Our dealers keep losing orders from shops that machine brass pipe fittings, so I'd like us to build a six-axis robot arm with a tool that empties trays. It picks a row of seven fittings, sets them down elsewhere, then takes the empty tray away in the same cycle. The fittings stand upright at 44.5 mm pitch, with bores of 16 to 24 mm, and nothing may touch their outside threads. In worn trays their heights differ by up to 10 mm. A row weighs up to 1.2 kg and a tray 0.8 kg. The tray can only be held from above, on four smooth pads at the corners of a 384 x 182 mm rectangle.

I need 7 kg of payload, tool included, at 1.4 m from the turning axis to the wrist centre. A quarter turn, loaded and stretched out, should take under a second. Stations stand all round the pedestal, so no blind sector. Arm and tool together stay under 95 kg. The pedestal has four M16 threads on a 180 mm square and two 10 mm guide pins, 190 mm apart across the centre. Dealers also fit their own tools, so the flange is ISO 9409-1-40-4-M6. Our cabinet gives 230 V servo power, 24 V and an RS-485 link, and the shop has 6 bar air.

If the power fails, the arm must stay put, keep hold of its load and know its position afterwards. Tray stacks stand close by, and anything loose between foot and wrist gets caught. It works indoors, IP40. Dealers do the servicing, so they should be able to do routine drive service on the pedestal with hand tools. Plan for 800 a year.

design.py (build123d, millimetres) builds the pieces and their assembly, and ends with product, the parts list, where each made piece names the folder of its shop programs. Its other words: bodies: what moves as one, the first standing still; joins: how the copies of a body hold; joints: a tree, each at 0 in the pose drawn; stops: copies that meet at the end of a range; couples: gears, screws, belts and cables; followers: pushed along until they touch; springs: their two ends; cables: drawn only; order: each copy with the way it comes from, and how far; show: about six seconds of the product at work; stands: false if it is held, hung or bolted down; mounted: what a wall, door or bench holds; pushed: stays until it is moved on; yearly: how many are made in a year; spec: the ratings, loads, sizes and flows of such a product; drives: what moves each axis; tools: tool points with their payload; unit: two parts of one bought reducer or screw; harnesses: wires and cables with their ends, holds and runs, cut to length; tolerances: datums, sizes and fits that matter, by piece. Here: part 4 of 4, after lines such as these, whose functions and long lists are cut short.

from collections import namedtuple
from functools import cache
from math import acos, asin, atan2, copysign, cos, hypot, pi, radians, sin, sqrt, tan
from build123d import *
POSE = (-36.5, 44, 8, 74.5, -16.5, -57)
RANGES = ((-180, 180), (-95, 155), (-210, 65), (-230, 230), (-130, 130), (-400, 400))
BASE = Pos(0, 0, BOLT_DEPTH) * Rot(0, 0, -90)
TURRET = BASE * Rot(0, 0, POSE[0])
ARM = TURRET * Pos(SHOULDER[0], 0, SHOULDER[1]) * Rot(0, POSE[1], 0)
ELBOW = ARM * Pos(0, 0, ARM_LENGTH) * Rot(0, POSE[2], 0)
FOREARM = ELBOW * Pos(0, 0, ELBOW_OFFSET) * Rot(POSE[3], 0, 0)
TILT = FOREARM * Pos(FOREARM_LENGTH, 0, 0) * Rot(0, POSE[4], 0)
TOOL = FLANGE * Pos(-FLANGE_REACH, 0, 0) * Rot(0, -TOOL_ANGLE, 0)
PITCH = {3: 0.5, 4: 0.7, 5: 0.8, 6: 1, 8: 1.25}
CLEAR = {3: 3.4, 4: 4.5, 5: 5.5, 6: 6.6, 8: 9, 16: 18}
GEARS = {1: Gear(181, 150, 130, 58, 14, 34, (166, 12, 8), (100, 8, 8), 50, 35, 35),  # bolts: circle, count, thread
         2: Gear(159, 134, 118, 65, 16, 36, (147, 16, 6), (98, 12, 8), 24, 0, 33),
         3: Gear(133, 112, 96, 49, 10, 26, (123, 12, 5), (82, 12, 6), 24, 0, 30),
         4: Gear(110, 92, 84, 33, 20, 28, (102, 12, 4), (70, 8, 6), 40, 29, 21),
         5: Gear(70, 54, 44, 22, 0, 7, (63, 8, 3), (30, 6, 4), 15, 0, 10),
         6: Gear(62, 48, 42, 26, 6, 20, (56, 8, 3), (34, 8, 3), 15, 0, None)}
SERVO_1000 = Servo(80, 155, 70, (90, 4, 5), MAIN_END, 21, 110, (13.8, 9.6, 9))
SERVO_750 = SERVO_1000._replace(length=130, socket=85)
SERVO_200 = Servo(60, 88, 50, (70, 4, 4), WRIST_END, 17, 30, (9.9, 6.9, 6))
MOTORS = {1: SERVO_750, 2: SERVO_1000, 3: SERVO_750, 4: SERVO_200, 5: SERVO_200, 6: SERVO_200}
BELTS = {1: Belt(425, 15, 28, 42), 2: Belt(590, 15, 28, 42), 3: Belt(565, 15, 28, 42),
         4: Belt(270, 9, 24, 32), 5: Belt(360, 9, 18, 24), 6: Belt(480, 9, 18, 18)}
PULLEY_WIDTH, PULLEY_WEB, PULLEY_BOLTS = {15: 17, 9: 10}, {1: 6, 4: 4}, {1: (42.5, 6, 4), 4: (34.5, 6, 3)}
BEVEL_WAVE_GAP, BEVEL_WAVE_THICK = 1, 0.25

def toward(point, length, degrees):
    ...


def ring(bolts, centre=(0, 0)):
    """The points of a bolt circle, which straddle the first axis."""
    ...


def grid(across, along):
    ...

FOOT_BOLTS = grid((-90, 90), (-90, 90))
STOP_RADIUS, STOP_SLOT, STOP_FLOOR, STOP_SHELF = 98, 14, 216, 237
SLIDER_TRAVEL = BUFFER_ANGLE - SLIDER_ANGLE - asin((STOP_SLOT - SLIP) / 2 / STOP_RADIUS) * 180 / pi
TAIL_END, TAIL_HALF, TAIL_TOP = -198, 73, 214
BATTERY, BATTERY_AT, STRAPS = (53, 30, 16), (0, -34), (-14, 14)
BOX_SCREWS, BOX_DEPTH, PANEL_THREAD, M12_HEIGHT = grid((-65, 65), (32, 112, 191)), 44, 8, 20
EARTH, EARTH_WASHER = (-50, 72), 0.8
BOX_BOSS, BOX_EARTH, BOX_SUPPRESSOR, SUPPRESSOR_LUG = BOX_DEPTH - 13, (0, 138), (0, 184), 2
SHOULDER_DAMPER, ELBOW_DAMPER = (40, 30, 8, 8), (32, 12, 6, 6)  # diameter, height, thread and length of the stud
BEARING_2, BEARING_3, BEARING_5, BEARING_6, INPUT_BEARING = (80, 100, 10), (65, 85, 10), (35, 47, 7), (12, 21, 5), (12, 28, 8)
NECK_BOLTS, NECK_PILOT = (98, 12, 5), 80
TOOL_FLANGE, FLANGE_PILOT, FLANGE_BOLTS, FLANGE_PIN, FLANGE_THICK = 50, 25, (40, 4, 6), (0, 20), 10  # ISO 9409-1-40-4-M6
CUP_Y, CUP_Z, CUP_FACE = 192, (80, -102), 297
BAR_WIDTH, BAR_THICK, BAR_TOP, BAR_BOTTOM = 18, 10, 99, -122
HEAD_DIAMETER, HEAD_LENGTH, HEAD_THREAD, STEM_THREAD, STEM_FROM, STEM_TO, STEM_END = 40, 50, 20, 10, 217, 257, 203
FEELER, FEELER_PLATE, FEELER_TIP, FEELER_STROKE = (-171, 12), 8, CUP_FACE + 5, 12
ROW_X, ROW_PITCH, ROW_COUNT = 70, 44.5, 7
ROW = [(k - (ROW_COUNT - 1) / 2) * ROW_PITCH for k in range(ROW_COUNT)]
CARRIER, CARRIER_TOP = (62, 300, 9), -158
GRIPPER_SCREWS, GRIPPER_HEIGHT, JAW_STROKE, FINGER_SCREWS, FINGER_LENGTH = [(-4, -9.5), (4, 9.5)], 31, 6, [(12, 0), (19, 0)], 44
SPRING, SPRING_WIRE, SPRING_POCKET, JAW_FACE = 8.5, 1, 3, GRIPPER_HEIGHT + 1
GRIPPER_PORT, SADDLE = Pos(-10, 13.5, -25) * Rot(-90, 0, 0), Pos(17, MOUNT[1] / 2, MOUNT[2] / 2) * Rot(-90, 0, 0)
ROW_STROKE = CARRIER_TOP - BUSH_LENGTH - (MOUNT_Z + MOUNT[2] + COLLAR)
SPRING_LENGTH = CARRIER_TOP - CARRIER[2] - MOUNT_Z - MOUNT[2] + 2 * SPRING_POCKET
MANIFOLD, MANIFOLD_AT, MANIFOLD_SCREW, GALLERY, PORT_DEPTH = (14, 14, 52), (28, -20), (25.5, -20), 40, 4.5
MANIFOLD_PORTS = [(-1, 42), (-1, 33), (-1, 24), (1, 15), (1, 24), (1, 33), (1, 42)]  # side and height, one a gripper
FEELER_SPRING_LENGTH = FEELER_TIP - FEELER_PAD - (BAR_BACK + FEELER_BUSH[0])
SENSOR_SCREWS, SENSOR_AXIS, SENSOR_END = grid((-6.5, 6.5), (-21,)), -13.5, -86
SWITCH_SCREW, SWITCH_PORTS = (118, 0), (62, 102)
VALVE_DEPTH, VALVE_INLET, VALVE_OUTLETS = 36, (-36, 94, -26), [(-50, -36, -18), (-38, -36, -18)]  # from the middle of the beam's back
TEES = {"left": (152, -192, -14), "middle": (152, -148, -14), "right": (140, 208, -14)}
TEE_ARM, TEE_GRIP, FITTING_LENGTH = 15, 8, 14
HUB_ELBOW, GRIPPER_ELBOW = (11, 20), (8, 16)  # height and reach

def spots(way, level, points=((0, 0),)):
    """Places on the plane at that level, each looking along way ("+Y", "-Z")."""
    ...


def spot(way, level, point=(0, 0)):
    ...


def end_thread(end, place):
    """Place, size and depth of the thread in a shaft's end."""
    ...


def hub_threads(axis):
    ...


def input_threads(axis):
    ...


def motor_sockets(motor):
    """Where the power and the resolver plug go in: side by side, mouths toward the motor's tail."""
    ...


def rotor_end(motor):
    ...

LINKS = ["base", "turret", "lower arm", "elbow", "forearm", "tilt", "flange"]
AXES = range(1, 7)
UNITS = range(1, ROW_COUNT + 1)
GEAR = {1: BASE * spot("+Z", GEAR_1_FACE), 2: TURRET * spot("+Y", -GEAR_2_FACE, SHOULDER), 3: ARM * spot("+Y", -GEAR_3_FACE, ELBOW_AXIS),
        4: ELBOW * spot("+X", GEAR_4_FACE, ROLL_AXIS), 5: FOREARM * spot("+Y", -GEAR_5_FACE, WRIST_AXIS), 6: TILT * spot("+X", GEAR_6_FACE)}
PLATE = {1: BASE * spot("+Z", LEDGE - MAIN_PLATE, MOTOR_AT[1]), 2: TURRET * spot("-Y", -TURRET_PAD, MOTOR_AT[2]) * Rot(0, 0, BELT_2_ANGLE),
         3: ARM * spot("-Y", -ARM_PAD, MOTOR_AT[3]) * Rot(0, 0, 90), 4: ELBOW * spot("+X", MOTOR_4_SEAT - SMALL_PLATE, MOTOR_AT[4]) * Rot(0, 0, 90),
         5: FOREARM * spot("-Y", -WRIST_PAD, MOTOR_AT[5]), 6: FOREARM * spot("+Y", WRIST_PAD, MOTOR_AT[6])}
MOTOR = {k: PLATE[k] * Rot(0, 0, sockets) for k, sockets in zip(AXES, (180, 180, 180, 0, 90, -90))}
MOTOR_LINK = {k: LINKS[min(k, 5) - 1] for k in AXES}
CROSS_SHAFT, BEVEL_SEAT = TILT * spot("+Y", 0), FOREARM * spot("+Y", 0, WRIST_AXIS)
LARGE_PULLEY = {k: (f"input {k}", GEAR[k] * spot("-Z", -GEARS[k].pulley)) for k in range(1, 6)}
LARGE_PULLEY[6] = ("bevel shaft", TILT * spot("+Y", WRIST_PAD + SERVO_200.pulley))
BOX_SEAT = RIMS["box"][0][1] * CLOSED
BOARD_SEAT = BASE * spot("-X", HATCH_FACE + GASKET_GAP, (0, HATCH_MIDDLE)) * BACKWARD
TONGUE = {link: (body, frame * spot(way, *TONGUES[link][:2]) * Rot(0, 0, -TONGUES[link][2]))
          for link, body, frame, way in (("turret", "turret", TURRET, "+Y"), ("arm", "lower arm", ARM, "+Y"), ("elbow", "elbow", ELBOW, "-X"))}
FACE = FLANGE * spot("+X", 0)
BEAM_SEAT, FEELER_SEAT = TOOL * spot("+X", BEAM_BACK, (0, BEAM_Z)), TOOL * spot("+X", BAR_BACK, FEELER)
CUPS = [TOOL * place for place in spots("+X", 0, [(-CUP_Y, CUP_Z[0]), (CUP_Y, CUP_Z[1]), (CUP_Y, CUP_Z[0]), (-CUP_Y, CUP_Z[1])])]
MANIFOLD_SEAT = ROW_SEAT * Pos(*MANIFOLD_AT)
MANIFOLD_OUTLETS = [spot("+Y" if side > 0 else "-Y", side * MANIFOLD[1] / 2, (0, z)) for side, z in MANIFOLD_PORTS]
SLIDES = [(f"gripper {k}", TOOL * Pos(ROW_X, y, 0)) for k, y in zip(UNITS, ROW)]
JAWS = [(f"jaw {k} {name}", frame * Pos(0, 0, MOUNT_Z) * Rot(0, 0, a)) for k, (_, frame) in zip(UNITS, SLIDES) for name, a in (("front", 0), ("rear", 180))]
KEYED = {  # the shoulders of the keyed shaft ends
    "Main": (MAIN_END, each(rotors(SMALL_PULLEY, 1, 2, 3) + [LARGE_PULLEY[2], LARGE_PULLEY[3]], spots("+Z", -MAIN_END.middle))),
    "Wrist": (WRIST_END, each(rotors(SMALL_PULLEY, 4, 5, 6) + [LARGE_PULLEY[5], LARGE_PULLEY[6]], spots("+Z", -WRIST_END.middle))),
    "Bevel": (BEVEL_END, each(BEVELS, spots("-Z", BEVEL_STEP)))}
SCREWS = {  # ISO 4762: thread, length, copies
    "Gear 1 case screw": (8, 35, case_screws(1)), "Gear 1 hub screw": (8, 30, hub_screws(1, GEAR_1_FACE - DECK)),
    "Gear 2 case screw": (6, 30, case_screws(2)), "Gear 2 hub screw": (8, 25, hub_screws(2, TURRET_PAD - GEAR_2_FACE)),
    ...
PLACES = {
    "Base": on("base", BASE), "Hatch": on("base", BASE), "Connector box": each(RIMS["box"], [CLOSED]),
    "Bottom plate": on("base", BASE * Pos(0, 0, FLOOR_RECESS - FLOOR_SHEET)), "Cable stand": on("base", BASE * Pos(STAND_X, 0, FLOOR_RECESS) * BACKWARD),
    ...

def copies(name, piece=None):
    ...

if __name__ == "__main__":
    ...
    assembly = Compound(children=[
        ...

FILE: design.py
        *copies("Arm support screw"),  # Arm support screw
        *copies("Ear screw"),  # Ear screw
        *copies("Neck screw"),  # Neck screw
        *copies("Bevel carrier screw"),  # Bevel carrier screw
        *copies("Bottom plate screw"),  # Bottom plate screw
        *copies("Stand screw"),  # Stand screw
        *copies("Earth screw"),  # Earth screw
        *copies("Socket screw"),  # Socket screw
        *copies("Suppressor screw"),  # Suppressor screw
        *copies("Tongue screw"),  # Tongue screw
        *copies("Board screw"),  # Board screw
        *copies("Hatch screw"),  # Hatch screw
        *copies("Box screw"),  # Box screw
        *copies("Turret cover screw"),  # Turret cover screw
        *copies("Arm cover screw"),  # Arm cover screw
        *copies("Elbow cover screw"),  # Elbow cover screw
        *copies("Wrist cover screw"),  # Wrist cover screw
        *copies("Hub screw"),  # Hub screw
        *copies("Flange screw"),  # Flange screw
        *copies("Cheek screw"),  # Cheek screw
        *copies("Beam screw"),  # Beam screw
        *copies("Spacer screw"),  # Spacer screw
        *copies("Unit screw"),  # Unit screw
        *copies("Switch screw"),  # Switch screw
        *copies("Feeler plate screw"),  # Feeler plate screw
        *copies("Feeler bush screw"),  # Feeler bush screw
        *copies("Feeler cap screw"),  # Feeler cap screw
        *copies("Sensor screw"),  # Sensor screw
        *copies("Carrier screw"),  # Carrier screw
        *copies("Manifold screw"),  # Manifold screw
        *copies("Yoke screw"),  # Yoke screw
        *copies("Gripper screw"),  # Gripper screw
        *copies("Finger screw"),  # Finger screw
    ])


# ---- The product's lists
def point(frame, *p):
    return [round(v, 3) for v in (frame * Pos(*p)).position]


def way(frame, *d):
    return [round(v, 7) for v in (frame * Pos(*(d or (0, 0, 1)))).position - frame.position]


def names(piece, batch=1, batches=1):
    """The copies of a piece, or one of several equal batches of them."""
    size = len(PLACES[piece]) // batches
    return [f"{piece}-{k + 1}" for k in range((batch - 1) * size, batch * size)]


def place_of(copy):
    piece, _, number = copy.rpartition("-")
    return PLACES[piece][int(number) - 1][1]


def made(material, finish, *pieces):
    return {piece: {"folder": piece.lower().replace(" ", "_"), "material": material, "finish": finish} for piece in pieces}


def bought(name, material, finish, grams, threads=(), **more):
    return {"bought": name, "material": material, "finish": finish, "grams": grams, **({"threads": threads} if threads else {}), **more}


def threads(places, diameter, depth, pitch=None, male=False):
    return [{"male": male, "d": diameter, "pitch": pitch or PITCH[diameter], "from": point(p), "to": point(p, 0, 0, -depth)} for p in places]


def stud(diameter, depth, pitch=None):
    return threads([Pos()], diameter, depth, pitch, male=True)


REDUCERS = {1: ("hollow cycloidal reducer, size 27C, 80:1, with angular contact main bearings and seals", 80, 8500),
            2: ("cycloidal reducer, size 42N, 104:1, with angular contact main bearings and seals", 104, 6300),
            3: ("cycloidal reducer, size 25N, 80:1, with angular contact main bearings and seals", 80, 3600),
            4: ("hollow strain wave reducer, size 25, 50:1, with seals and a crossed roller bearing for 258 N m of tilt, 1050 N m static", 50, 1440),
            5: ("flat strain wave reducer, size 20, 50:1, with crossed roller bearing and seals", -50, 450),
            6: ("flat strain wave reducer, size 17, 50:1, with crossed roller bearing and seals", -50, 460)}
SERVOS = {"750 W": ("AC servo motor 750 W 230 V, 80 frame, 2.4 N m rated, with resolver and 24 V brake 3.2 N m", 2900, SERVO_750),
          "1 kW": ("AC servo motor 1000 W 230 V, 80 frame, 3.2 N m rated, with resolver and 24 V brake 4.5 N m", 3600, SERVO_1000),
          "200 W": ("AC servo motor 200 W 230 V, 60 frame, 0.64 N m rated, with resolver and 24 V brake 0.7 N m", 1050, SERVO_200)}
SERVO_OF = dict(zip(AXES, ("750 W-1", "1 kW-1", "750 W-2", "200 W-1", "200 W-2", "200 W-3")))
PLATE_OF = dict(zip(AXES, [*names("Main motor plate"), *names("Elbow motor plate"), *names("Wrist motor plate")]))
SMALL_OF = dict(zip(AXES, names("Main motor pulley") + names("Elbow motor pulley") + names("Wrist motor pulley")))
LARGE_OF = dict(zip(AXES, ["Pulley 1-1", *names("Main pulley"), "Pulley 4-1", "Pulley 5-1", "Pulley 6-1"]))
RATINGS = {1: (230, 660, 245), 2: (400, 1020, 180), 3: (230, 600, 250), 4: (30, 70, 500), 5: (17, 39, 415), 6: (11, 23, 720)}  # N m, N m, degrees a second
STEEL, BRASS, ALUMINIUM = "alloy steel 42CrMo4", "brass C360", "aluminium 6061-T6"
WHITE, YELLOW, RED = "#eeeeec paint", "#c9a40f anodised aluminium", "#a51c28 anodised aluminium"

PIECES = {
    **made("aluminium A356", WHITE, "Base", "Hatch", "Connector box", "Turret", "Turret support", "Right turret cover", "Left turret cover",
           "Lower arm", "Arm support", "Arm cover", "Elbow housing", "Elbow cover", "Forearm tube", "Wrist fork", "Wrist cover", "Tilt housing"),
    **made("rubber NBR", "black rubber", "Hatch gasket", "Box gasket", "Turret gasket", "Arm gasket", "Elbow gasket", "Wrist gasket"),
    **made("mild steel S235", "zinc steel", "Bottom plate", "Main motor plate", "Elbow motor plate", "Wrist motor plate",
           "Cable tongue", "Cable stand", "Elbow bracket"),
    **made("acetal (POM)", "black plastic", "Cable sleeve 1", "Cable sleeve 4", "Cable protector 2", "Cable protector 3"),
    **made("acetal (POM)", "white plastic", "Centring head"), **made("acetal (POM)", "#4a2422 plastic", "Feeler pad"),
    **made(ALUMINIUM, "aluminium", "Pulley 1", "Main pulley", "Pulley 4", "Pulley 5", "Pulley 6", "Bevel carrier", "Tool adapter"),
    **made(ALUMINIUM, WHITE, "Wrist hub"), **made(ALUMINIUM, "#5c6b85 anodised aluminium", "Tool cheek"),
    **made(ALUMINIUM, YELLOW, "Cross beam", "End bar", "Spacer", "Feeler plate"),
    **made(ALUMINIUM, RED, "Gripper carrier", "Gripper mount", "Yoke", "Manifold"),
    **made(STEEL, "blackened steel", "Bevel shaft", "Bevel spacer", "Stop slider", "Feeler collar"), **made(STEEL, "nickel", "Tool flange"),
    **made("stainless steel 303", "#6f7175 stainless steel", "Finger"), **made("stainless steel 303", "stainless steel", "Rod collar"),
    **made("hardened shaft steel", "steel", "Guide rod", "Feeler rod"), **made("phosphor bronze", "#a39a88 bronze", "Guide bush"),
    **made(BRASS, "brass", "Yoke stop", "Feeler stop"), **made("stainless spring steel 301", "stainless steel", "Gripper spring", "Feeler spring"),
    **made("FR4", "green", "Measurement board"),
    **{name: {"bought": f"ISO4762 M{thread}x{length}" + " with thread lock" * (name != "Earth screw"),
              "finish": "blackened steel" if name.startswith(("Gear", "Finger")) else "zinc steel"}
       for name, (thread, length, _) in SCREWS.items()},
    "Foot bolt": {"bought": "ISO4017 M16x50", "finish": "blackened steel"}, "Foot washer": {"bought": "ISO7089 M16"},
    **{f"{size} key": bought(f"parallel key DIN 6885 A {end.key[0]}x{end.key[0]}x{end.key[1]}", "steel C45", "steel", round(0.007 * end.key[0] ** 2 * end.key[1], 1))
       for size, (end, _) in KEYED.items()},
    **{f"{size} end washer": bought("shaft end washer %g x %g x %g, 300 HV" % (CLEAR[end.screw[0]], *end.washer), "steel C45", "zinc steel",
                                    round(0.0055 * end.washer[0] ** 2 * end.washer[1], 1))
       for size, (end, _) in KEYED.items()},
    "Cheek dowel": {"bought": "ISO2338 4x16"}, "Carrier dowel": {"bought": "ISO2338 4x16"}, "Neck dowel": {"bought": "ISO2338 4x12"},
    "Stop pin": bought("hardened dowel pin 12 m6 x 36, to ISO 8734", "bearing steel 100Cr6", "steel", 32),
    "Stop buffer": bought("polyurethane round buffer 14 x 20, 92 Shore A", "TPU", "black rubber", 4),
    "Support dowel": {"bought": "ISO2338 6x16"}, "Flange dowel": {"bought": "ISO2338 6x12"}, "Beam dowel": {"bought": "ISO2338 4x16"},
    "Spring guide": {"bought": "ISO2338 6x40"}, "Stem nut": {"bought": "ISO4035 M10x1 with thread lock"},  # with this fine thread it is sold as ISO 8675
    **{f"Gear {k} {part}": bought(name, STEEL, "steel", share * grams, tapped_holes)
       for k, (name, _, grams) in REDUCERS.items() for part, share, tapped_holes in (
           ("case", 0.4, ()), ("hub", 0.45, threads(hub_threads(k), GEARS[k].hub_bolts[2], 2.4 * GEARS[k].hub_bolts[2])), ("input", 0.15, threads(*input_threads(k))))},
    **{f"{part} {size}": bought(name, STEEL, finish, share * grams, threads(*end_thread(*rotor_end(motor))) * (part == "Rotor"))
       for size, (name, grams, motor) in SERVOS.items() for part, finish, share in (("Motor", "black paint", 0.76), ("Rotor", "steel", 0.24))},
    **{f"Belt {k}": bought(f"timing belt HTD {b.length}-5M-{b.width}, 5 mm pitch", "rubber CR", "black rubber", round(b.length * b.width / 250)) for k, b in BELTS.items()},
    **{f"{size} motor pulley": bought(f"flanged timing pulley HTD {b.small}-5M-{b.width}, bored, with keyway", ALUMINIUM, "aluminium", grams)
       for size, b, grams in (("Main", BELTS[1], 60), ("Elbow", BELTS[4], 32), ("Wrist", BELTS[5], 17))},
    # The mitre pair runs in 25 cm3 of gear grease, filled through the plug under the tilt housing and kept in by the sealed bearings
    "Bevel gear": bought("mitre bevel gear, module 1.25, 20 teeth, case hardened and lapped, with keyway", "case-hardening steel 16MnCr5", "steel", 22),
    "Bevel shim": bought("shim ring 10 x 14, picked from 0.1 to 0.9 thick to set the mounting distance", "spring steel", "steel", 0.3),
    **{f"Wave spring {k}": bought(f"wave spring washer for a bearing of {outside} mm, {thick} thick, {free} high when free", "spring steel", "blackened steel", grams, flexible=True)
       for k, (_, outside, _), thick, free, grams in ((2, BEARING_2, 0.5, 5, 4.7), (3, BEARING_3, 0.5, 5, 3.4), (5, BEARING_5, 0.5, 3.5, 1),
                                                      (6, BEARING_6, BEVEL_WAVE_THICK, 1.6, 0.23))},
    **{f"Bearing {k} {part} ring": bought(f"sealed ball bearing {name}-2RS", "bearing steel 100Cr6", "steel", grams / 2)
       for k, name, grams in ((2, 6816, 150), (3, 6813, 126), (5, 6807, 28), (6, 6801, 6), ("6 input", 6001, 22)) for part in ("inner", "outer")},
    "Battery": bought("lithium backup battery pack, two cells, 7.2 V, with protection and lead", "PVC", "light grey plastic", 42),
    "Earth washer": bought("serrated lock washer 4.3 x 8", "spring steel", "zinc steel", 0.3),
    "Battery strap": bought("cable tie 3.4 x 140", "PA6", "black plastic", 1),
    "Power socket": bought("M40 panel socket with square flange, 24 pins, 400 V 16 A", BRASS, "nickel", 170),
    "Brake suppressor": bought("potted varistor for 24 V coils, 10 J, with lug and leads", "PBT-GF30", "black plastic", 6),
    **{name: bought(f"M12 panel socket, {insert}", BRASS, "nickel", 20, stud(16, PANEL_THREAD, 1.5) + threads(spots("+Z", M12_HEIGHT), 12, 9, 1))
       for name, insert in (("M12 socket", "8 pins, A-coded"), ("Signal socket", "5 pins, B-coded"))},  # to IEC 61076-2-101: neither takes the other's plug
    "Tool plug": bought("M12 cable plug, 8 pins, screened", BRASS, "nickel", 35, stud(12, 9, 1)),
    "Brake release button": bought("momentary push button 16 mm, sunk in a guard collar, 24 V 5 A", BRASS, "nickel", 14, stud(16, PANEL_THREAD, 1.5)),
    "Air union": bought("push-in bulkhead union M10x1", BRASS, "nickel", 14, stud(10, PANEL_THREAD, 1)),
    "Hub elbow": bought("push-in bulkhead swivel elbow M10x1, 6 mm", "PBT-GF30", "black plastic", 10, stud(10, PANEL_THREAD, 1)),
    "Gripper elbow": bought("push-in swivel elbow M5, 4 mm", BRASS, "nickel", 5, stud(5, 4)),
    "Manifold fitting": bought("push-in fitting M5, 4 mm", BRASS, "nickel", 4, stud(5, 4)),
    "Turret plug": bought("screw plug M8 with sealing collar", "mild steel S235", WHITE, 7, stud(8, 6)),
    "Grease plug": bought("screw plug M8 with sealing collar", "mild steel S235", WHITE, 7, stud(8, 6)),
    **{name: bought("polyurethane buffer %d x %d with M%d stud, 92 Shore A" % size[:3], "TPU", "black rubber", grams, stud(*size[2:]))
       for name, size, grams in (("Shoulder damper", SHOULDER_DAMPER, 62), ("Elbow damper", ELBOW_DAMPER, 20))},
    "Hose saddle": bought("adhesive cable tie saddle 10 x 10", "PA6", "white plastic", 0.3),
    "Cup stem": bought("suction cup stem M10x1 with 6 mm push-in port", BRASS, "nickel", 32, threads(spots("+Z", STEM_TO), STEM_THREAD, STEM_TO - STEM_FROM, 1, True)),
    "Suction cup": bought("bellows suction cup 25 mm", "silicone", "#d9d6d0 plastic", 3),
    "Valve block": bought("valve block, two normally open 3/2 solenoid valves 24 V 1 W, with push-in ports", ALUMINIUM, "dark grey paint", 240),
    "Ejector": bought("vacuum ejector, 1 mm nozzle, with push-in ports", "PBT-GF30", "light grey plastic", 25),
    "Junction box": bought("sensor and actuator junction box 24 V", "PBT-GF30", "#b4b4c0 plastic", 155),
    "Vacuum switch": bought("in-line vacuum switch 24 V", "PBT-GF30", "black plastic", 45),
    "Tee": bought("push-in tee 6 mm", "PBT-GF30", "#d8d5cb plastic", 5),
    "Short vacuum tube": bought("polyamide tube 6x4, 30 long", "PA6", "black plastic", 1),
    "Long vacuum tube": bought("polyamide tube 6x4, 107 long", "PA6", "black plastic", 2),
    "Feeler bush": bought("flanged bronze guide bush 6 mm", "phosphor bronze", "bronze", 22),
    "Proximity switch": bought("inductive proximity switch 6.5 mm, 24 V, with clamp block and lead", "stainless steel 303", "dark grey plastic", 25),
    **{name: bought("pneumatic parallel gripper, single-acting cylinder of 20 mm, 6 bar, 6 mm a jaw", material, finish, grams, tapped_holes)
       for name, material, finish, grams, tapped_holes in (
           ("Gripper", ALUMINIUM, "#7b6a48 anodised aluminium", 100, threads(spots("+Z", 0, GRIPPER_SCREWS), 3, 8) + threads([GRIPPER_PORT], 5, 6)),
           ("Gripper jaw", STEEL, "blackened steel", 25, threads(spots("-Z", -JAW_FACE, FINGER_SCREWS), 3, 7)))}}

PIECES["End bar"]["threads"] = threads(spots("+Z", BAR_THICK, grid((0,), CUP_Z)), STEM_THREAD, BAR_THICK, 1)
PIECES["Centring head"]["threads"] = threads(spots("-Z", 0), STEM_THREAD, HEAD_THREAD, 1)

BODIES = {link: [] for link in LINKS}
for piece_name, piece_copies in PLACES.items():
    for (body_name, _), copy_name in zip(piece_copies, names(piece_name)):
        BODIES.setdefault(body_name, []).append(copy_name)


def hinge(name, host, body, frame, **more):
    return {"name": name, "type": "hinge", "on": host, "moves": body, "at": point(frame), "axis": way(frame), **more}


def slide(host, body, frame, axis, stroke):
    return {"name": body, "type": "slide", "on": host, "moves": body, "at": point(frame), "axis": way(frame, *axis), "range": [0, stroke]}


# The ranges are the bare arm's: with this tool on, its cheeks and its cord leave axes 5 and 6 less
# The controller keeps the six ranges. The floating stop of axis 1 and the dampers of axes 2 and 3 stand 1 to 3 degrees past them.
JOINTS = [*(hinge(f"axis {k}", LINKS[k - 1], LINKS[k], frame, range=[end - POSE[k - 1] for end in RANGES[k - 1]]) for k, frame in
            zip(AXES, (GEAR[1], ARM * spot("+Y", 0), ELBOW * spot("+Y", 0), GEAR[4], CROSS_SHAFT, FACE))),
          hinge("stop slider", "base", "stop slider", BASE * Pos(0, 0, STOP_FLOOR), range=[-SLIDER_TRAVEL, SLIDER_TRAVEL]),
          *(hinge(f"input {k}", LINKS[k - 1], f"input {k}", GEAR[k]) for k in AXES),
          # Its bearings are in the forearm, on the line of axis 5, so motor 6 also turns as the wrist tilts
          hinge("bevel shaft", "tilt", "bevel shaft", CROSS_SHAFT),
          *(hinge(f"rotor {k}", MOTOR_LINK[k], f"rotor {k}", Pos(PLATE[k].position) * Rot(*(GEAR[k] if k < 6 else CROSS_SHAFT).orientation)) for k in AXES),
          *(slide("flange", body, frame * Pos(0, 0, CARRIER_TOP), (0, 0, 1), ROW_STROKE) for body, frame in SLIDES),
          *(slide(SLIDES[k // 2][0], body, frame, (1, 0, 0), JAW_STROKE) for k, (body, frame) in enumerate(JAWS)),
          slide("flange", "feeler", FEELER_SEAT, (0, 0, -1), FEELER_STROKE)]


# ---- Order of assembly
def first(*copy_names):
    return {"put": list(copy_names)}


def put(what, sign=1, travel=60, along=None):
    """A step: copies that come in along their own Z, from that side, or along another way."""
    what = [what] if isinstance(what, str) else what
    return {"put": what, "from": along or way(place_of(what[0]), 0, 0, sign), "travel": travel}


def fit(piece, batch=1, batches=1, sign=1):
    return put(names(piece, batch, batches), sign, SCREWS[piece][1] + 4 if piece in SCREWS else 45)


def lead(what, frame, *moves):
    """A step of several straight moves, told from the copy's place outward."""
    return {"put": [what], "path": [way(frame, *move) for move in moves]}


def group(name, *steps):
    return {"group": name, "steps": list(steps)}


def gear_parts(k):
    return [f"Gear {k} {part}-1" for part in ("case", "hub", "input")]


def rings(k, number=1):
    return [f"Bearing {k} {part} ring-{number}" for part in ("inner", "outer")]


def size_of(k):
    return ("Main", k) if k < 4 else ("Wrist", k - 3)


def keyed_steps(size, number, wheel):
    shoulder = place_of(f"{size} key-{number}")
    return [put(f"{size} key-{number}", travel=8, along=way(shoulder, 1, 0, 0)), put(wheel, travel=25, along=way(shoulder)),
            put(f"{size} end washer-{number}", travel=15), put(f"{size} end screw-{number}", travel=25)]


def pulley_steps(k):
    if k in PULLEY_BOLTS:
        return [put(LARGE_OF[k], travel=25), fit(f"Pulley {k} screw")]
    size, batch = size_of(k)
    return keyed_steps(size, batch + 2, LARGE_OF[k])


def gear_steps(k):
    return [put(gear_parts(k), -1, 130), fit(f"Gear {k} case screw"), *pulley_steps(k)]


def motor_group(k):
    size, batch = size_of(k)
    return group(f"motor {k}", first(f"Motor {SERVO_OF[k]}", f"Rotor {SERVO_OF[k]}"), put(PLATE_OF[k]), fit(f"{size} motor screw", batch, 3),
                 *keyed_steps(size, batch, SMALL_OF[k]))


def motor_steps(k):
    size, batch = size_of(k)
    moves = {1: [(0, 0, -200)], 4: [(0, 0, -100), (40, 0, 0), (0, 0, -100)]}.get(k, [(0, 0, 200)])
    # The endless belt is looped over both pulleys, and tensioned by sliding the motor's plate
    return [lead(f"@motor {k}", PLATE[k], *moves), {"put": [f"Belt {k}-1"], "in_place": "wound"}, fit(f"{size} plate screw", batch, 3)]


def cover_steps(name, lid, batch=1, batches=1):
    out = way(place_of(lid))
    return [put(f"{name} gasket-{batch}", along=out), put(lid), fit(f"{name} cover screw", batch, batches)]


ORDER = [
    first("Base-1"), *(motor_group(k) for k in AXES),
    group("turret", first("Turret-1"), put("Cable sleeve 1-1"), *gear_steps(1), fit("Turret plug"), put("Shoulder damper-1"), fit("Stop pin", sign=-1)),
    fit("Stop buffer"), fit("Stop slider"),
    put("@turret", travel=120, along=way(BASE)), fit("Gear 1 hub screw"), *motor_steps(1),
    group("bottom", first("Bottom plate-1"), fit("Cable stand"), fit("Stand screw")),
    put("@bottom", travel=100, along=way(BASE, 0, 0, -1)), fit("Bottom plate screw"),
    group("lower arm", first("Lower arm-1"), *gear_steps(2), put(rings(2)), fit("Cable protector 2"),
          put("Shoulder damper-2"), put("Elbow damper-1"), put("Elbow damper-2")),
    put("@lower arm", travel=300, along=way(ARM, 0, 1, 0)), fit("Gear 2 hub screw"), fit("Support dowel", 1, 2),
    group("turret support", first("Turret support-1"), put("Wave spring 2-1", -1)),
    put("@turret support", along=way(ARM, 0, 1, 0)), fit("Turret support screw"),
    group("tube", first("Forearm tube-1"), put("Cable sleeve 4-1"), *gear_steps(4)),
    group("elbow", first("Elbow housing-1"), put("@tube", travel=80, along=way(ELBOW, 1, 0, 0)), fit("Gear 4 hub screw"), *motor_steps(4),
          *gear_steps(3), put(rings(3)), fit("Cable protector 3")),
    put("@elbow", travel=260, along=way(ARM, 0, 1, 0)), fit("Gear 3 hub screw"), fit("Support dowel", 2, 2),
    group("arm support", first("Arm support-1"), put("Wave spring 3-1", -1)),
    put("@arm support", along=way(ARM, 0, 1, 0)), fit("Arm support screw"), fit("Ear screw"),
    group("gear 5", first(*gear_parts(5)), *pulley_steps(5)),
    group("gear 6", first(*gear_parts(6)), put(rings("6 input"), -1), put("Bevel shim-2", -1), *keyed_steps("Bevel", 2, "Bevel gear-2")),
    group("bevel carrier", first("Bevel carrier-1"), put("Wave spring 6-1", -1)),
    group("bevel drive", first("Bevel shaft-1"), put(rings(6, 2)), put("Bevel spacer-1", -1), put("@bevel carrier", along=way(BEVEL_SEAT, 0, 0, -1)),
          put(rings(6, 1), -1), put(rings(5)), put("Bevel shim-1", -1), *keyed_steps("Bevel", 1, "Bevel gear-1"), *pulley_steps(6)),
    group("tilt", first("Tilt housing-1"), put("Wave spring 5-1", -1)),
    group("flange", first("Tool flange-1"), fit("Flange dowel")),
    group("wrist", first("Wrist fork-1"), put("@tilt", travel=120, along=way(TILT, 1, 0, 0)),
          put("@gear 5", along=way(TILT, 0, -1, 0)), fit("Gear 5 case screw"), fit("Gear 5 hub screw"),
          put("@bevel drive", along=way(TILT, 0, 1, 0)), fit("Bevel carrier screw"),
          put("@gear 6", along=way(FACE)), fit("Gear 6 case screw"), put("@flange", along=way(FACE)), fit("Gear 6 hub screw"), fit("Grease plug"),
          *motor_steps(5), *motor_steps(6)),
    fit("Neck dowel"), put("@wrist", along=way(FOREARM, 1, 0, 0)),
    *(lead(screw, FOREARM, (-24, 0, 0), (0, y, z)) for screw, (y, z) in zip(names("Neck screw"), ring(NECK_BOLTS))),
    *(step for k, holder in enumerate([*names("Cable tongue"), "Elbow bracket-1"], 1) for step in (put(holder, travel=45), fit("Tongue screw", k, len(TONGUE)))),
    # The harness is laid and tied here, through the open windows of motors 2 and 3
    fit("Earth washer", 1, 2), fit("Earth screw", 1, 2), *motor_steps(2), *motor_steps(3),
    group("box", first("Connector box-1"), put(["Power socket-1", "Signal socket-1", "M12 socket-1", "Brake release button-1", "Air union-1"]),
          fit("Socket screw"), fit("Brake suppressor"), fit("Suppressor screw"), fit("Earth washer", 2, 2), fit("Earth screw", 2, 2)),
    fit("Box gasket"), put("@box", along=way(BASE, -1, 0, 0)), fit("Box screw"),
    group("board", first("Measurement board-1"), fit("Battery"), {"put": names("Battery strap"), "in_place": "tied"}),
    group("hatch", first("Hatch-1"), put("@board", along=way(BOARD_SEAT)), fit("Board screw")),
    fit("Hatch gasket"), put("@hatch", along=way(BASE, 1, 0, 0)), fit("Hatch screw"),
    group("hub", first("Wrist hub-1"), fit("Hub elbow"), put("M12 socket-2")), put("@hub", along=way(FOREARM)), fit("Hub screw"),
    *cover_steps("Turret", "Right turret cover-1", 1, 2), *cover_steps("Turret", "Left turret cover-1", 2, 2), *cover_steps("Elbow", "Elbow cover-1"),
    *(step for name in ("Arm", "Wrist") for k in (1, 2) for step in cover_steps(name, f"{name} cover-{k}", k, 2)),
    fit("Tool adapter"), fit("Flange screw"),
    *(step for k, side in ((1, -1), (2, 1)) for step in (fit("Cheek dowel", k, 2), put(f"Tool cheek-{k}", along=way(TOOL, 0, side, 0)), fit("Cheek screw", k, 2))),
    *(group(f"gripper {k}", first(f"Gripper mount-{k}"), fit("Guide rod", k, ROW_COUNT), put(names("Rod collar", k, ROW_COUNT), travel=90),
            put([f"Gripper-{k}", *names("Gripper jaw", k, ROW_COUNT)], -1), fit("Gripper screw", k, ROW_COUNT), fit("Gripper elbow", k, ROW_COUNT),
            fit("Finger", k, ROW_COUNT), fit("Finger screw", k, ROW_COUNT), fit("Spring guide", k, ROW_COUNT), fit("Gripper spring", k, ROW_COUNT)) for k in UNITS),
    *(group(f"yoke {k}", first(f"Yoke-{k}"), put(f"Yoke stop-{k}", -1)) for k in UNITS),
    group("row", first("Gripper carrier-1"), fit("Guide bush"), fit("Manifold"), fit("Manifold screw"), *(put(c, travel=10) for c in names("Manifold fitting")),
          *(step for k in UNITS for step in (put(f"@gripper {k}", along=way(TOOL, 0, 0, -1)), put(f"@yoke {k}", along=way(TOOL)), fit("Yoke screw", k, ROW_COUNT)))),
    fit("Carrier dowel"), put("@row", travel=80, along=way(TOOL, 0, 0, -1)), put(names("Carrier screw"), travel=160),
    put(names("Hose saddle"), travel=30, along=way(TOOL, 1, 0, 0)),
    group("feeler", first("Feeler plate-1"), fit("Feeler bush"), fit("Feeler bush screw"), put("Feeler rod-1", travel=90), put("Feeler collar-1"),
          put("Feeler stop-1", -1), put("Feeler spring-1"), put("Feeler pad-1"), fit("Feeler cap screw", 1, 2), fit("Feeler cap screw", 2, 2),
          put("Proximity switch-1", -1), fit("Sensor screw")),
    *(group(f"stem {k}", first(stem), put(f"Stem nut-{k}", -1, 90)) for k, stem in enumerate(names("Cup stem"), 1)),
    group("frame", first("Cross beam-1"), fit("Spacer"), fit("Spacer screw", 1, 2), fit("End bar"), fit("Spacer screw", 2, 2),
          *(put(f"@stem {k + 1}", travel=80, along=way(TOOL, -1, 0, 0)) for k in range(len(CUPS))),
          put(names("Stem nut", 3, 4)), put(names("Stem nut", 4, 4)), put(names("Centring head")),
          fit("Suction cup"), put("@feeler", travel=40, along=way(TOOL, 0, 1, 0)), fit("Feeler plate screw"),
          put(["Valve block-1", "Ejector-1", "Junction box-1"], -1), fit("Unit screw"),
          put("Short vacuum tube-1", -1), put("Tee-2", along=way(TOOL)), put("Short vacuum tube-2"), put("Tee-1", along=way(TOOL, 0, -1, 0))),
    fit("Beam dowel"), put("@frame", along=way(TOOL, 1, 0, 0)), fit("Beam screw"), put("Vacuum switch-1", travel=20), fit("Switch screw"),
    put("Long vacuum tube-1", -1), put("Tee-3", along=way(TOOL, 0, 1, 0)), fit("Tool plug"),
    *(lead(copy, BASE, (0, 0, 56), (x, y, 0)) for piece in ("Foot washer", "Foot bolt") for copy, (x, y) in zip(names(piece), FOOT_BOLTS))]

# ---- Wiring inside the arm. The drive cabinet is left out: its cables end at the connector box.
# Motor phases: 230 V from the cabinet's six inverters, by the M40 socket; axes 1 to 3 draw 5.5 A (16 A peak), axes 4 to 6 draw 1.5 A (5 A peak).
# Brakes: 24 V, 2.4 A in all, by the M40 socket. The cabinet's brake relay, or the release button, frees them; its stop chain cuts phases and brakes.
# The button frees all six at once, so the arm is slung first; a varistor in the connector box takes the coils' surge off its contact.
# Measurement board: 24 V, 0.3 A and RS-485 by the B-coded M12 socket, 7.2 V from its battery. It excites and reads one resolver on each of J1 to J6.
# Tool: 24 V, 0.5 A, two valve outputs and two sensor inputs from the A-coded M12 socket to the wrist; 6 bar from the air union to the wrist.
# Both valves pass air at rest and are energised to let go, so grippers and cups keep their load when the 24 V fails.
# The cabinet fuses the brakes' and the tool's 24 V; the board has a fuse of its own.
# Earth: from the M40 socket to the base, the connector box, each motor and the board, where the drain wires of all screens end.
# Across the joints the fine-stranded wires and thin cables lie loose and greased, untwisted at the middle of each range: at most 500 degrees a metre.
X, Y, Z = (1, 0, 0), (0, 1, 0), (0, 0, 1)
CORE_COLOURS = ("white", "brown", "green", "yellow", "grey", "pink", "blue", "red")


def via(frame, *points):
    return [point(frame, *p) for p in points]


def end(copy, by, at, out, frame=None, **more):
    frame = frame or place_of(copy)
    return {"on": copy, "by": by, "at": point(frame, *at), "out": way(frame, *out), **more}


def hold(frame, at, along, **more):
    return {"at": point(frame, *at), "along": way(frame, *along), **more}


def panel_end(copy, by, contacts=()):
    """The back of a panel part, with its contacts on circles."""
    places = [point(place_of(copy), x, y, -PANEL_THREAD) for circle in contacts for x, y in ring(circle)]
    return end(copy, by, (0, 0, -PANEL_THREAD), (0, 0, -1), **({"pins": {str(k): p for k, p in enumerate(places, 1)}} if places else {}))


def motor_end(k, socket):
    by = "DF11 2x4" if socket else "Mini-Fit 2x3" if k < 4 else "Micro-Fit 2x3"
    return end(f"Motor {SERVO_OF[k]}", by, motor_sockets(MOTORS[k])[socket], (0, 0, -1), row=way(MOTOR[k], *Y))


def wrist_plug(side, mate):
    """One half of the plug pair under the wrist hub; like the motors' plugs it passes the sleeve of axis 4."""
    return {"by": "Micro-Fit 2x4", "at": point(FOREARM, 432, 8, 8), "out": way(FOREARM, 0, 0, side), "row": way(FOREARM, *Y), "mates": mate, "body": "forearm"}


def motor_wires(k):
    size, amps = ("AWG18 PTFE flex 600 V", 5.5) if k < 4 else ("AWG22 PTFE flex 600 V", 1.5)
    return [*([f"{phase}{k}", f"power.{3 * k - 3 + pin}", f"m{k}.{pin}", f"{size} {colour}", amps]
              for pin, phase, colour in zip((1, 2, 3), "UVW", ("brown", "black", "grey"))),
            ["PE", "pe.1", f"m{k}.4", f"{size} green-yellow"],
            ["BRAKE", "brake.1", f"m{k}.5", "AWG24 PTFE flex 600 V red", 0.4], ["0V", "return.1", f"m{k}.6", "AWG24 PTFE flex 600 V blue", 0.4]]


def cable(kind, d, start, finish, nets, amps):
    return {"kind": kind, "d": d, "from": start, "to": finish, "cores": [[net, str(k + 1), str(k + 1), "bare" if net == "PE" else CORE_COLOURS[k], amps] for k, net in enumerate(nets)]}


def hose(d, start, finish):
    return {"kind": f"black PU hose {d}x{d - 1.5 if d < 6 else d - 2}", "d": d, "from": start, "to": finish}


USER_NETS = ("TOOL_24V", "TOOL_0V", "RELEASE", "VACUUM_OFF", "VACUUM_OK", "TRAY_FOUND", "SPARE_1", "SPARE_2")
ARM_HARNESS = {
    "name": "Arm", "after": "Earth screw-1",
    "ends": {"power": panel_end("Power socket-1", "solder", [(26, 16), (15, 8)]), "release": panel_end("Brake release button-1", "solder", [(8, 2)]),
             "signal": panel_end("Signal socket-1", "solder", [(7, 4), (0, 1)]), "user": panel_end("M12 socket-1", "solder", [(7, 8)]),
             "tool": wrist_plug(-1, "Wrist lead.arm"), "air": panel_end("Air union-1", "fitting"), "tool air": panel_end("Hub elbow-1", "fitting"),
             "earth": end("Earth screw-1", "ring M4", (TAIL_END, *EARTH), (0, 1, 0.6), BASE, row=way(BASE, -1, 0, 0)),
             "box earth": end("Earth screw-2", "ring M4", (*BOX_EARTH, BOX_BOSS), (0, -1, 0), BOX_SEAT, row=way(BOX_SEAT, 0, 0, -1)),
             "surge": end("Brake suppressor-1", "lead", (0, -18, 9), Z),
             **{name: {"by": "splice", **hold(BASE, (-200, y, 28), X)} for name, y in (("pe", 0), ("brake", 12), ("return", 24))},
             **{f"m{k}": motor_end(k, 0) for k in AXES}, **{f"r{k}": motor_end(k, 1) for k in AXES},
             **{f"j{k}": {"board": "Measurement board-1", "ref": f"J{k}", "keyed": "numbered sleeves and stepped lengths"} for k in range(1, 8)}},
    "holds": {"tail": hold(BASE, (-150, 53, 62), X), "stand": hold(BASE, (0, 0, 68), Z, tie="Cable stand-1"), "floor": hold(BASE, (-70, 50, 35), (1, -0.2, -0.3)),
              "board": hold(BASE, (35, 25, 75), (0.2, -0.3, 1)),
              "turret": hold(TURRET, (-4, 56, 340), Y, tie="Turret-1"), "cheek": hold(TURRET, (66, 120.5, 440), (0.45, 0, 1), tie="Cable tongue-1"),
              "beam": hold(ARM, (14, -5, 308), Y, tie="Lower arm-1"), "support": hold(ARM, (8, 99.5, 446), Z, tie="Cable tongue-2"),
              "elbow": hold(ELBOW, (-43, 0, 41), X, tie="Elbow bracket-1"), "wrist": hold(FOREARM, (405, 0, 0), X, tie="Wrist fork-1")},
    "runs": [["power", 110, "tail"], ["release", 145, *via(BASE, (-200, 45, 130)), "tail"], ["signal", 115, "tail"],
             ["user", 140, *via(BASE, (-197, 10, 100)), "tail"], ["air", 180, *via(BASE, (-200, 10, 135), (-180, 50, 85)), "tail"],
             ["box earth", 135, *via(BASE, (-205, 12, 88)), "tail"], ["surge", 150, *via(BASE, (-190, 30, 135)), "tail"],
             ["pe", 90, "tail"], ["brake", 80, "tail"], ["return", 75, "tail"],
             ["m1", 110, *via(BASE, (-176, 15, 42)), "tail"], ["r1", 110, *via(BASE, (-184, 22, 42)), "tail"],
             {"via": ["tail", 90, "floor", 120, *via(BASE, (-20, 18, 28)), "stand"], "cover": "ties"},
             {"via": ["floor", 140, *via(BASE, (0, 48, 36)), "board"], "cover": "ties"}, ["earth", 135, *via(BASE, (-192, 10, 88)), "tail"],
             *(["board", length, f"j{k}"] for k, length in enumerate((115, 95, 80, 100, 115, 130, 90), 1)),
             ["stand", 370, *via(BASE, (0, 0, 170), (0, 0, 290)), *via(TURRET, (-2, 16, 326)), "turret"],
             # The leads of motors 2 and 3 reach out of their windows, so that they are plugged before the motors go in
             {"via": ["turret", 235, *via(TURRET, (-10, 20, 330), (-22, -20, 318), (-40, 10, 300), (-5, 48, 294), (36, 44, 296)), "m2"], "cover": "ties"},
             ["turret", 235, *via(TURRET, (-26, 16, 325), (-42, 42, 302), (0, 64, 298), (30, 42, 308)), "r2"],
             {"via": ["turret", 165, *via(TURRET, (16, 100, 355), (42, 123, 392)), "cheek"], "cover": "ties"},
             {"via": ["cheek", 560, *via(TURRET, (100, 138, 500), (140, 120, 538)), *via(ARM, (0, 75, 2), (0, 20, 60), (6, -30, 190), (12, -42, 275)), "beam"],
              "cover": "braid"},
             ["beam", 150, *via(ARM, (10, 24, 298), (4, 30, 268), (8, 46, 290), (12, 36, 326)), "m3"],
             ["beam", 150, *via(ARM, (-4, 20, 300), (-34, 18, 286), (-32, 38, 312)), "r3"],
             {"via": ["beam", 215, *via(ARM, (4, 36, 328), (0, 66, 337), (2, 97, 368)), "support"], "cover": "ties"},
             {"via": ["support", 350, *via(ARM, (4, 114, 520), (0, 104, 563)), *via(ELBOW, (-3, 70, 0), (-35, 42, -6), (-76, 22, 8), (-76, 4, 36)), "elbow"],
              "cover": "braid"},
             ["elbow", 85, "m4"], ["elbow", 85, "r4"],
             ["elbow", 462, *via(ELBOW, (70, 0, 40)), *via(FOREARM, (145, 0, 0), (300, 0, 0)), "wrist"],
             ["wrist", 130, *via(FOREARM, (432, -14, -6), (440, -20, -32), (435, -2, -46)), "tool"], ["wrist", 115, *via(FOREARM, (434, -14, 18)), "tool air"],
             ["wrist", 125, *via(FOREARM, (440, -20, 30), (465, -24, 40)), "m6"], ["wrist", 100, *via(FOREARM, (440, -20, 30), (465, -24, 38)), "r6"],
             ["wrist", 185, *via(FOREARM, (440, 20, 32), (480, 20, 47), (525, 22, 42)), "m5"],
             ["wrist", 190, *via(FOREARM, (440, 20, 32), (480, 16, 47), (525, 20, 40)), "r5"]],
    "wires": [*(wire for k in AXES for wire in motor_wires(k)),
              ["PE", "power.19", "pe.1", "AWG16 green-yellow"], ["PE", "pe.1", "earth.1", "AWG16 green-yellow"],
              ["PE", "pe.1", "box earth.1", "AWG16 green-yellow"], ["PE", "pe.1", "j7.6", "AWG22 green-yellow"],
              ["BRAKE", "surge.1", "brake.1", "AWG22 red"], ["0V", "surge.2", "return.1", "AWG22 blue"],
              ["BRAKE", "power.20", "brake.1", "AWG20 red", 2.4], ["0V", "power.21", "return.1", "AWG20 blue", 2.4],
              ["24V_BRAKE", "power.22", "release.1", "AWG20 orange", 2.4], ["BRAKE", "release.2", "brake.1", "AWG20 red", 2.4]],
    "cables": [*(cable("6x0.08 screened robot cable", 3.6, f"j{k}", f"r{k}", ("EXC_P", "EXC_N", f"SIN{k}", f"SINN{k}", f"COS{k}", f"COSN{k}", "PE"), 0.03) for k in AXES),
               cable("4x0.14 screened cable", 4, "signal", "j7", ("+24V", "GND", "RS485_A", "RS485_B", "PE"), 0.3),
               cable("8x0.08 robot cable", 4, "user", "tool", USER_NETS, 0.5), hose(4, "air", "tool air")]}

WRIST_LEAD = {
    "name": "Wrist lead", "after": "M12 socket-2",
    "ends": {"socket": panel_end("M12 socket-2", "solder", [(7, 8)]), "arm": wrist_plug(1, "Arm.tool")},
    "runs": [["socket", 50, "arm"]],
    "wires": [[net, f"socket.{pin}", f"arm.{pin}", f"AWG26 {colour}", 0.5] for pin, (net, colour) in enumerate(zip(USER_NETS, CORE_COLOURS), 1)]}

BATTERY_LEAD = {
    "name": "Battery lead", "after": names("Battery strap")[-1],
    "ends": {"pack": end("Battery-1", "lead", (-BATTERY[0] / 2, 0, BATTERY[2] / 2), (-1, 0, 0)), "j8": {"board": "Measurement board-1", "ref": "J8"}},
    "runs": [{"via": ["pack", 40, "j8"], "cover": "twisted"}],
    "wires": [["VBAT", "pack.1", "j8.1", "AWG26 red", 0.1], ["GND", "pack.2", "j8.2", "AWG26 black", 0.1]]}


def air_line(name, d, start, length, points, finish):
    return {"name": name, "ends": {"a": start, "b": finish}, "runs": [["a", length, *points, "b"]], "cables": [hose(d, "a", "b")]}


def unit_lead(name, start, run, finish, nets, holds=()):
    return {"name": name, "ends": {"a": start, "b": end("Junction box-1", "lead", *finish, TOOL)}, "holds": dict(holds), "runs": [["a", *run, "b"]],
            "cables": [cable("3x0.14 black robot cable", 3.2, "a", "b", nets, 0.2)]}


def port(copy, at, out=Z, frame=None):
    return end(copy, "fitting", at, out, frame)


def gripper_hose(k, y, outlet, length):
    side, z = outlet
    line = air_line(f"Gripper hose {k}", 4, port(f"Manifold fitting-{k}", (0, 0, FITTING_LENGTH)), length,
                    [*via(TOOL, (108, MANIFOLD_AT[1] + side * max(abs(y + 40) - 12, 40), CARRIER_TOP + z - 14), (110, y + 20, CARRIER_TOP - 12)), "saddle", 41],
                    port(f"Gripper elbow-{k}", (GRIPPER_ELBOW[1], 0, GRIPPER_ELBOW[0]), X))
    return {**line, "holds": {"saddle": hold(place_of(f"Hose saddle-{k}"), (0, 0, 6.1), (0.35, 1, 0), tie=f"Hose saddle-{k}")}}


BELOW = (0, 0, -1)
CUP_HOSES = [("Tee-1", 1, 105, [(158, -194, 29), (178, -191, 68)]), ("Tee-3", -1, 112, [(148, 211, -70), (175, 203, -98)]),
             ("Tee-3", 1, 110, [(148, 210, 30), (172, 203, 68)]), ("Tee-1", -1, 104, [(152, -193, -68), (172, -192, -98)])]
TOOL_LINES = [
    *(air_line(f"Cup hose {k}", 6, port(tee_copy, (0, 0, side * TEE_ARM), (0, 0, side)), length, via(TOOL, *points), port(f"Cup stem-{k}", (0, 0, STEM_END), BELOW))
      for k, (tee_copy, side, length, points) in enumerate(CUP_HOSES, 1)),
    air_line("Cross hose", 6, port("Tee-2", (0, 0, TEE_ARM)), 200, via(TOOL, (153, -83, -19), (152, -6, -24)),
             port("Vacuum switch-1", (TEES["right"][0], SWITCH_PORTS[0], TEES["right"][2]), (0, -1, 0))),
    air_line("Ejector hose", 6, port("Valve block-1", VALVE_OUTLETS[0], (0, -1, 0)), 170, via(TOOL, (145, -56, -130), (142, -91, -148), (148, -124, -120)),
             port("Ejector-1", (154, -128, -81), BELOW, TOOL)),
    air_line("Manifold hose", 4, port("Valve block-1", VALVE_OUTLETS[1], (0, -1, 0)), 115, via(TOOL, (134, -26, -114), (122, -12, -92), (110, -14, -72)),
             port(names("Manifold fitting")[-1], (0, 0, FITTING_LENGTH))),
    *(gripper_hose(*unit) for unit in zip(UNITS, ROW, MANIFOLD_PORTS, (175, 126, 138, 105, 150, 200, 255))),
    unit_lead("Valve lead", end("Valve block-1", "lead", (146, 45, -80), BELOW, TOOL), [100], ((140, 112, -81), BELOW), ("RELEASE", "VACUUM_OFF", "TOOL_0V")),
    unit_lead("Vacuum switch lead", end("Vacuum switch-1", "lead", (122, 88, 2), Y), [80], ((120, 145, -35), Z), ("TOOL_24V", "VACUUM_OK", "TOOL_0V")),
    unit_lead("Feeler lead", end("Proximity switch-1", "lead", (0, SENSOR_END, SENSOR_AXIS), (0, -1, 0)),
              [110, *via(TOOL, (200, -165, -102), (175, -150, -90)), "left", 145, "right", 120], ((152, 130, -81), BELOW), ("TOOL_24V", "TRAY_FOUND", "TOOL_0V"),
              {"left": hold(TOOL, (169, -112, -85), Y, tie="Cross beam-1"), "right": hold(TOOL, (169, 30, -85), Y, by="tape", on="Cross beam-1")})]

HARNESSES = [ARM_HARNESS, WRIST_LEAD, BATTERY_LEAD, *TOOL_LINES]

# A bought twin spiral cord, heat-set so that it stretches and draws back, carries the air and the eight cores across the wrist.
COIL_AXIS = [(-50, -131, 95), (-35, -126, 61), (-15, -126, 27), (10, -140, 5), (40, -148, 8), (65, -140, 35),
             (82, -111, 66), (92, -71, 81), (100, -26, 86), (108, 14, 73), (116, 33, 45), (122, 33, 20)]
COIL_RADIUS, COIL_TURNS, HANGING_TURNS = 17, 30, 9
SERVICE_LOOP, LOOP_RADIUS = Plane((-53, -168, 176), (0.45, -0.55, 0.69), (0.72, -0.24, -0.66)), 23


def spiral(d, phase, lead_in, lead_out):
    """One strand: its first turns hang from the forearm, the rest ride on the tool."""
    path, steps = Edge.make_spline([Vector(p) for p in COIL_AXIS]), 6 * COIL_TURNS
    places = path.locations([k / steps for k in range(steps + 1)], frame_method=FrameMethod.CORRECTED)
    line = [Vector(p) for p in (*lead_in, *(point(place, *toward((0, 0), COIL_RADIUS, phase + 60 * k)) for k, place in enumerate(places)), *lead_out)]
    return {"d": d, "finish": "black plastic",
            "through": [["forearm" if k < len(lead_in) + 6 * HANGING_TURNS else "flange", point(TOOL, *p), way(TOOL, *(after - before).normalized())]
                        for k, (before, p, after) in enumerate(zip(line[:1] + line, line, line[1:] + line[-1:]))]}


def from_hub(copy, *points):
    return via(TOOL.inverse() * place_of(copy), *points)


SPIRAL_CORD = [
    spiral(6, 0, [*from_hub("Hub elbow-1", *((HUB_ELBOW[1] + x, 0, HUB_ELBOW[0]) for x in (0, 15))), (-70, -139, 125)],
           [(134, 8, 36), (136, -15, 58), (138, -36, 46), (138, -36, 36)]),
    spiral(4.9, 150, [*from_hub("Tool plug-1", (0, 0, 40), (0, 0, 46)),
                      *(point(SERVICE_LOOP.location, *toward((0, 0), LOOP_RADIUS, 60 * k), 0.85 * k) for k in range(15)), (-57, -161, 135), (-64, -149, 112)],
           [(92, 52, -2), (88, 90, -4), (112, 114, -8), (122, 118, -25), (122, 118, -35)])]


PICK = {"axis 1": 0, "axis 2": 4, "axis 3": -1, "axis 4": 0, "axis 5": 0, "axis 6": 0}
SET_DOWN = {"axis 1": 100, "axis 2": -10, "axis 3": 6, "axis 4": -50, "axis 5": 12, "axis 6": 35}
TRAY = {"axis 1": 45, "axis 2": -14, "axis 3": 2, "axis 4": -POSE[3], "axis 5": 95 - POSE[4], "axis 6": -POSE[5]}

product = {
    "name": "Six-axis industrial robot arm, 7 kg at 1.4 m, with row gripper and suction frame",
    "yearly": 800,
    "pieces": PIECES,
    "bodies": BODIES,
    "joins": [*([a, b, "press"] for a, b in (
        (rings(2)[0], "Lower arm-1"), (rings(3)[0], "Elbow housing-1"), (rings(5)[0], "Bevel carrier-1"), (rings("6 input")[0], "Gear 6 input-1"),
        *((ring_copy, "Bevel shaft-1") for ring_copy in names("Bearing 6 inner ring")), ("Stop pin-1", "Turret-1"), ("Neck dowel-1", "Forearm tube-1"),
        *((pin, "Tool adapter-1") for pin in names("Cheek dowel")), *zip(names("Carrier dowel"), names("Tool cheek")),
        *zip(names("Support dowel"), ("Turret-1", "Turret-1", "Lower arm-1", "Lower arm-1")), ("Flange dowel-1", "Tool flange-1"),
        *((pin, f"Tool cheek-{k}") for k in (1, 2) for pin in names("Beam dowel", k, 2)),
        ("Cable sleeve 1-1", "Turret-1"), ("Cable sleeve 4-1", "Forearm tube-1"), ("Cable protector 2-1", "Lower arm-1"), ("Cable protector 3-1", "Elbow housing-1"),
        # The tubes are gripped by the collets of their push-in ports
        ("Short vacuum tube-1", "Ejector-1"), ("Short vacuum tube-1", "Tee-2"), ("Short vacuum tube-2", "Tee-2"), ("Short vacuum tube-2", "Tee-1"),
        ("Long vacuum tube-1", "Vacuum switch-1"), ("Long vacuum tube-1", "Tee-3"),
        *zip(names("Spring guide"), names("Gripper mount")),
        *((bush, "Gripper carrier-1") for bush in names("Guide bush")), *zip(names("Guide rod"), names("Rod collar")), *zip(names("Yoke stop"), names("Yoke")),
        *((rod, f"Gripper mount-{k}") for k in UNITS for rod in names("Guide rod", k, ROW_COUNT)))),
        *([buffer, "Base-1", "glue"] for buffer in names("Stop buffer")), *([*pair, "glue"] for pair in zip(names("Hose saddle"), names("Gripper mount"))),
        *([cup, stem, "snap"] for cup, stem in zip(names("Suction cup"), names("Cup stem"))),
        *([strap, held, "tie"] for strap in names("Battery strap") for held in ("Battery-1", "Measurement board-1"))],
    "joints": JOINTS,
    "followers": [{"joint": "stop slider", "between": ["Stop slider-1", "Stop pin-1"], "pushed": True}],
    "stops": [*({"joint": "stop slider", "at": side * SLIDER_TRAVEL, "between": ["Stop slider-1", buffer]} for side, buffer in zip((-1, 1), names("Stop buffer"))),
              *({"joint": f"gripper {k}", "at": 0, "between": [f"Yoke stop-{k}", "Gripper carrier-1"]} for k in UNITS),
              *({"joint": f"gripper {k}", "at": ROW_STROKE, "between": [f"Rod collar-{2 * k}", f"Guide bush-{2 * k}"]} for k in UNITS),
              {"joint": "feeler", "at": 0, "between": ["Feeler collar-1", "Feeler bush-1"]},
              {"joint": "feeler", "at": FEELER_STROKE, "between": ["Feeler stop-1", "Feeler bush-1"]}],  # the sleeve floats on the rod
    "couples": [*({"follows": f"input {k}", "drive": f"axis {k}", "ratio": REDUCERS[k][1], "unit": True,
                   "between": [f"Gear {k} input-1", f"Gear {k} {'case' if k < 5 else 'hub'}-1"]} for k in AXES),
                {"follows": "bevel shaft", "drive": "input 6", "ratio": -1, "between": names("Bevel gear")},
                *({"follows": f"rotor {k}", "drive": LARGE_PULLEY[k][0], "between": [SMALL_OF[k], LARGE_OF[k]], "belt": f"Belt {k}-1"} for k in AXES)],
    "springs": [*({"copy": copy, "from": [body, point(place_of(copy))], "to": ["flange", point(place_of(copy), 0, 0, SPRING_LENGTH)]}
                  for copy, (body, _) in zip(names("Gripper spring"), SLIDES)),
                {"copy": "Feeler spring-1", "from": ["flange", point(place_of("Feeler spring-1"))],
                 "to": ["feeler", point(place_of("Feeler spring-1"), 0, 0, FEELER_SPRING_LENGTH)]}],
    "drives": [*({"joint": f"axis {k}", "by": [f"Motor {SERVO_OF[k]}", f"Rotor {SERVO_OF[k]}"], "rated": rated, "peak": peak, "speed": speed, "brake": True,
                  **({"with": "axis 5"} if k == 6 else {})}
                 for k, (rated, peak, speed) in RATINGS.items()),
               # One piston moves both jaws of a gripper, one valve all seven, and their springs move them back
               *({"joint": body, "by": [f"Gripper-{k // 2 + 1}", f"Gripper jaw-{k + 1}"], "rated": 45, "peak": 45, "speed": 100} for k, (body, _) in enumerate(JAWS))],
    "tools": [{"on": "Tool flange-1", "at": point(FACE), "payload_kg": 7}],
    "harnesses": HARNESSES,
    "cables": SPIRAL_CORD,
    "order": ORDER,
    "tolerances": {"together": [["Turret", "Turret support"], ["Lower arm", "Arm support"],
                                *(["Tool cheek", mate] for mate in ("Cross beam", "Tool adapter", "Gripper carrier"))],
                   **{piece: {"general": "ISO 2768-fH", "datums": [[FLANGE_PIN[1], 0, 0], [FLANGE_PILOT / 2, 0, -2]],
                              "features": [{"at": [*FLANGE_PIN, z], "size": "H7", "position": 0.04}]} for piece, z in (("Tool flange", -3), ("Tool adapter", 3))}},
    "show": [{"move": PICK, "seconds": 0.7}, {"move": {body: JAW_STROKE for body, _ in JAWS}, "seconds": 0.3},
             {"move": {"axis 2": -18, "axis 3": 6}, "seconds": 0.7}, {"move": SET_DOWN, "seconds": 1.3},
             {"move": {body: 0 for body, _ in JAWS}, "seconds": 0.3}, {"move": TRAY, "seconds": 1.5},
             {"move": dict.fromkeys(PICK, 0), "seconds": 1.5}],
    "stands": False,
    "mounted": ["Base-1", *names("Foot bolt")],
    "spec": {"grams": 84000, "volts": 230, "ip": 40,  # 78.5 kg of arm, and an estimated 5.5 kg of tool
             "flows": [{"of": "air", "bar": 6, "in": point(MANIFOLD_SEAT, 0, 0, MANIFOLD[2]), "out": point(MANIFOLD_SEAT * MANIFOLD_OUTLETS[3]), "bore": 2}],
             "mates": [["Tool flange-1", "PCD 40"], ["Base-1", "holes 180"]]}}
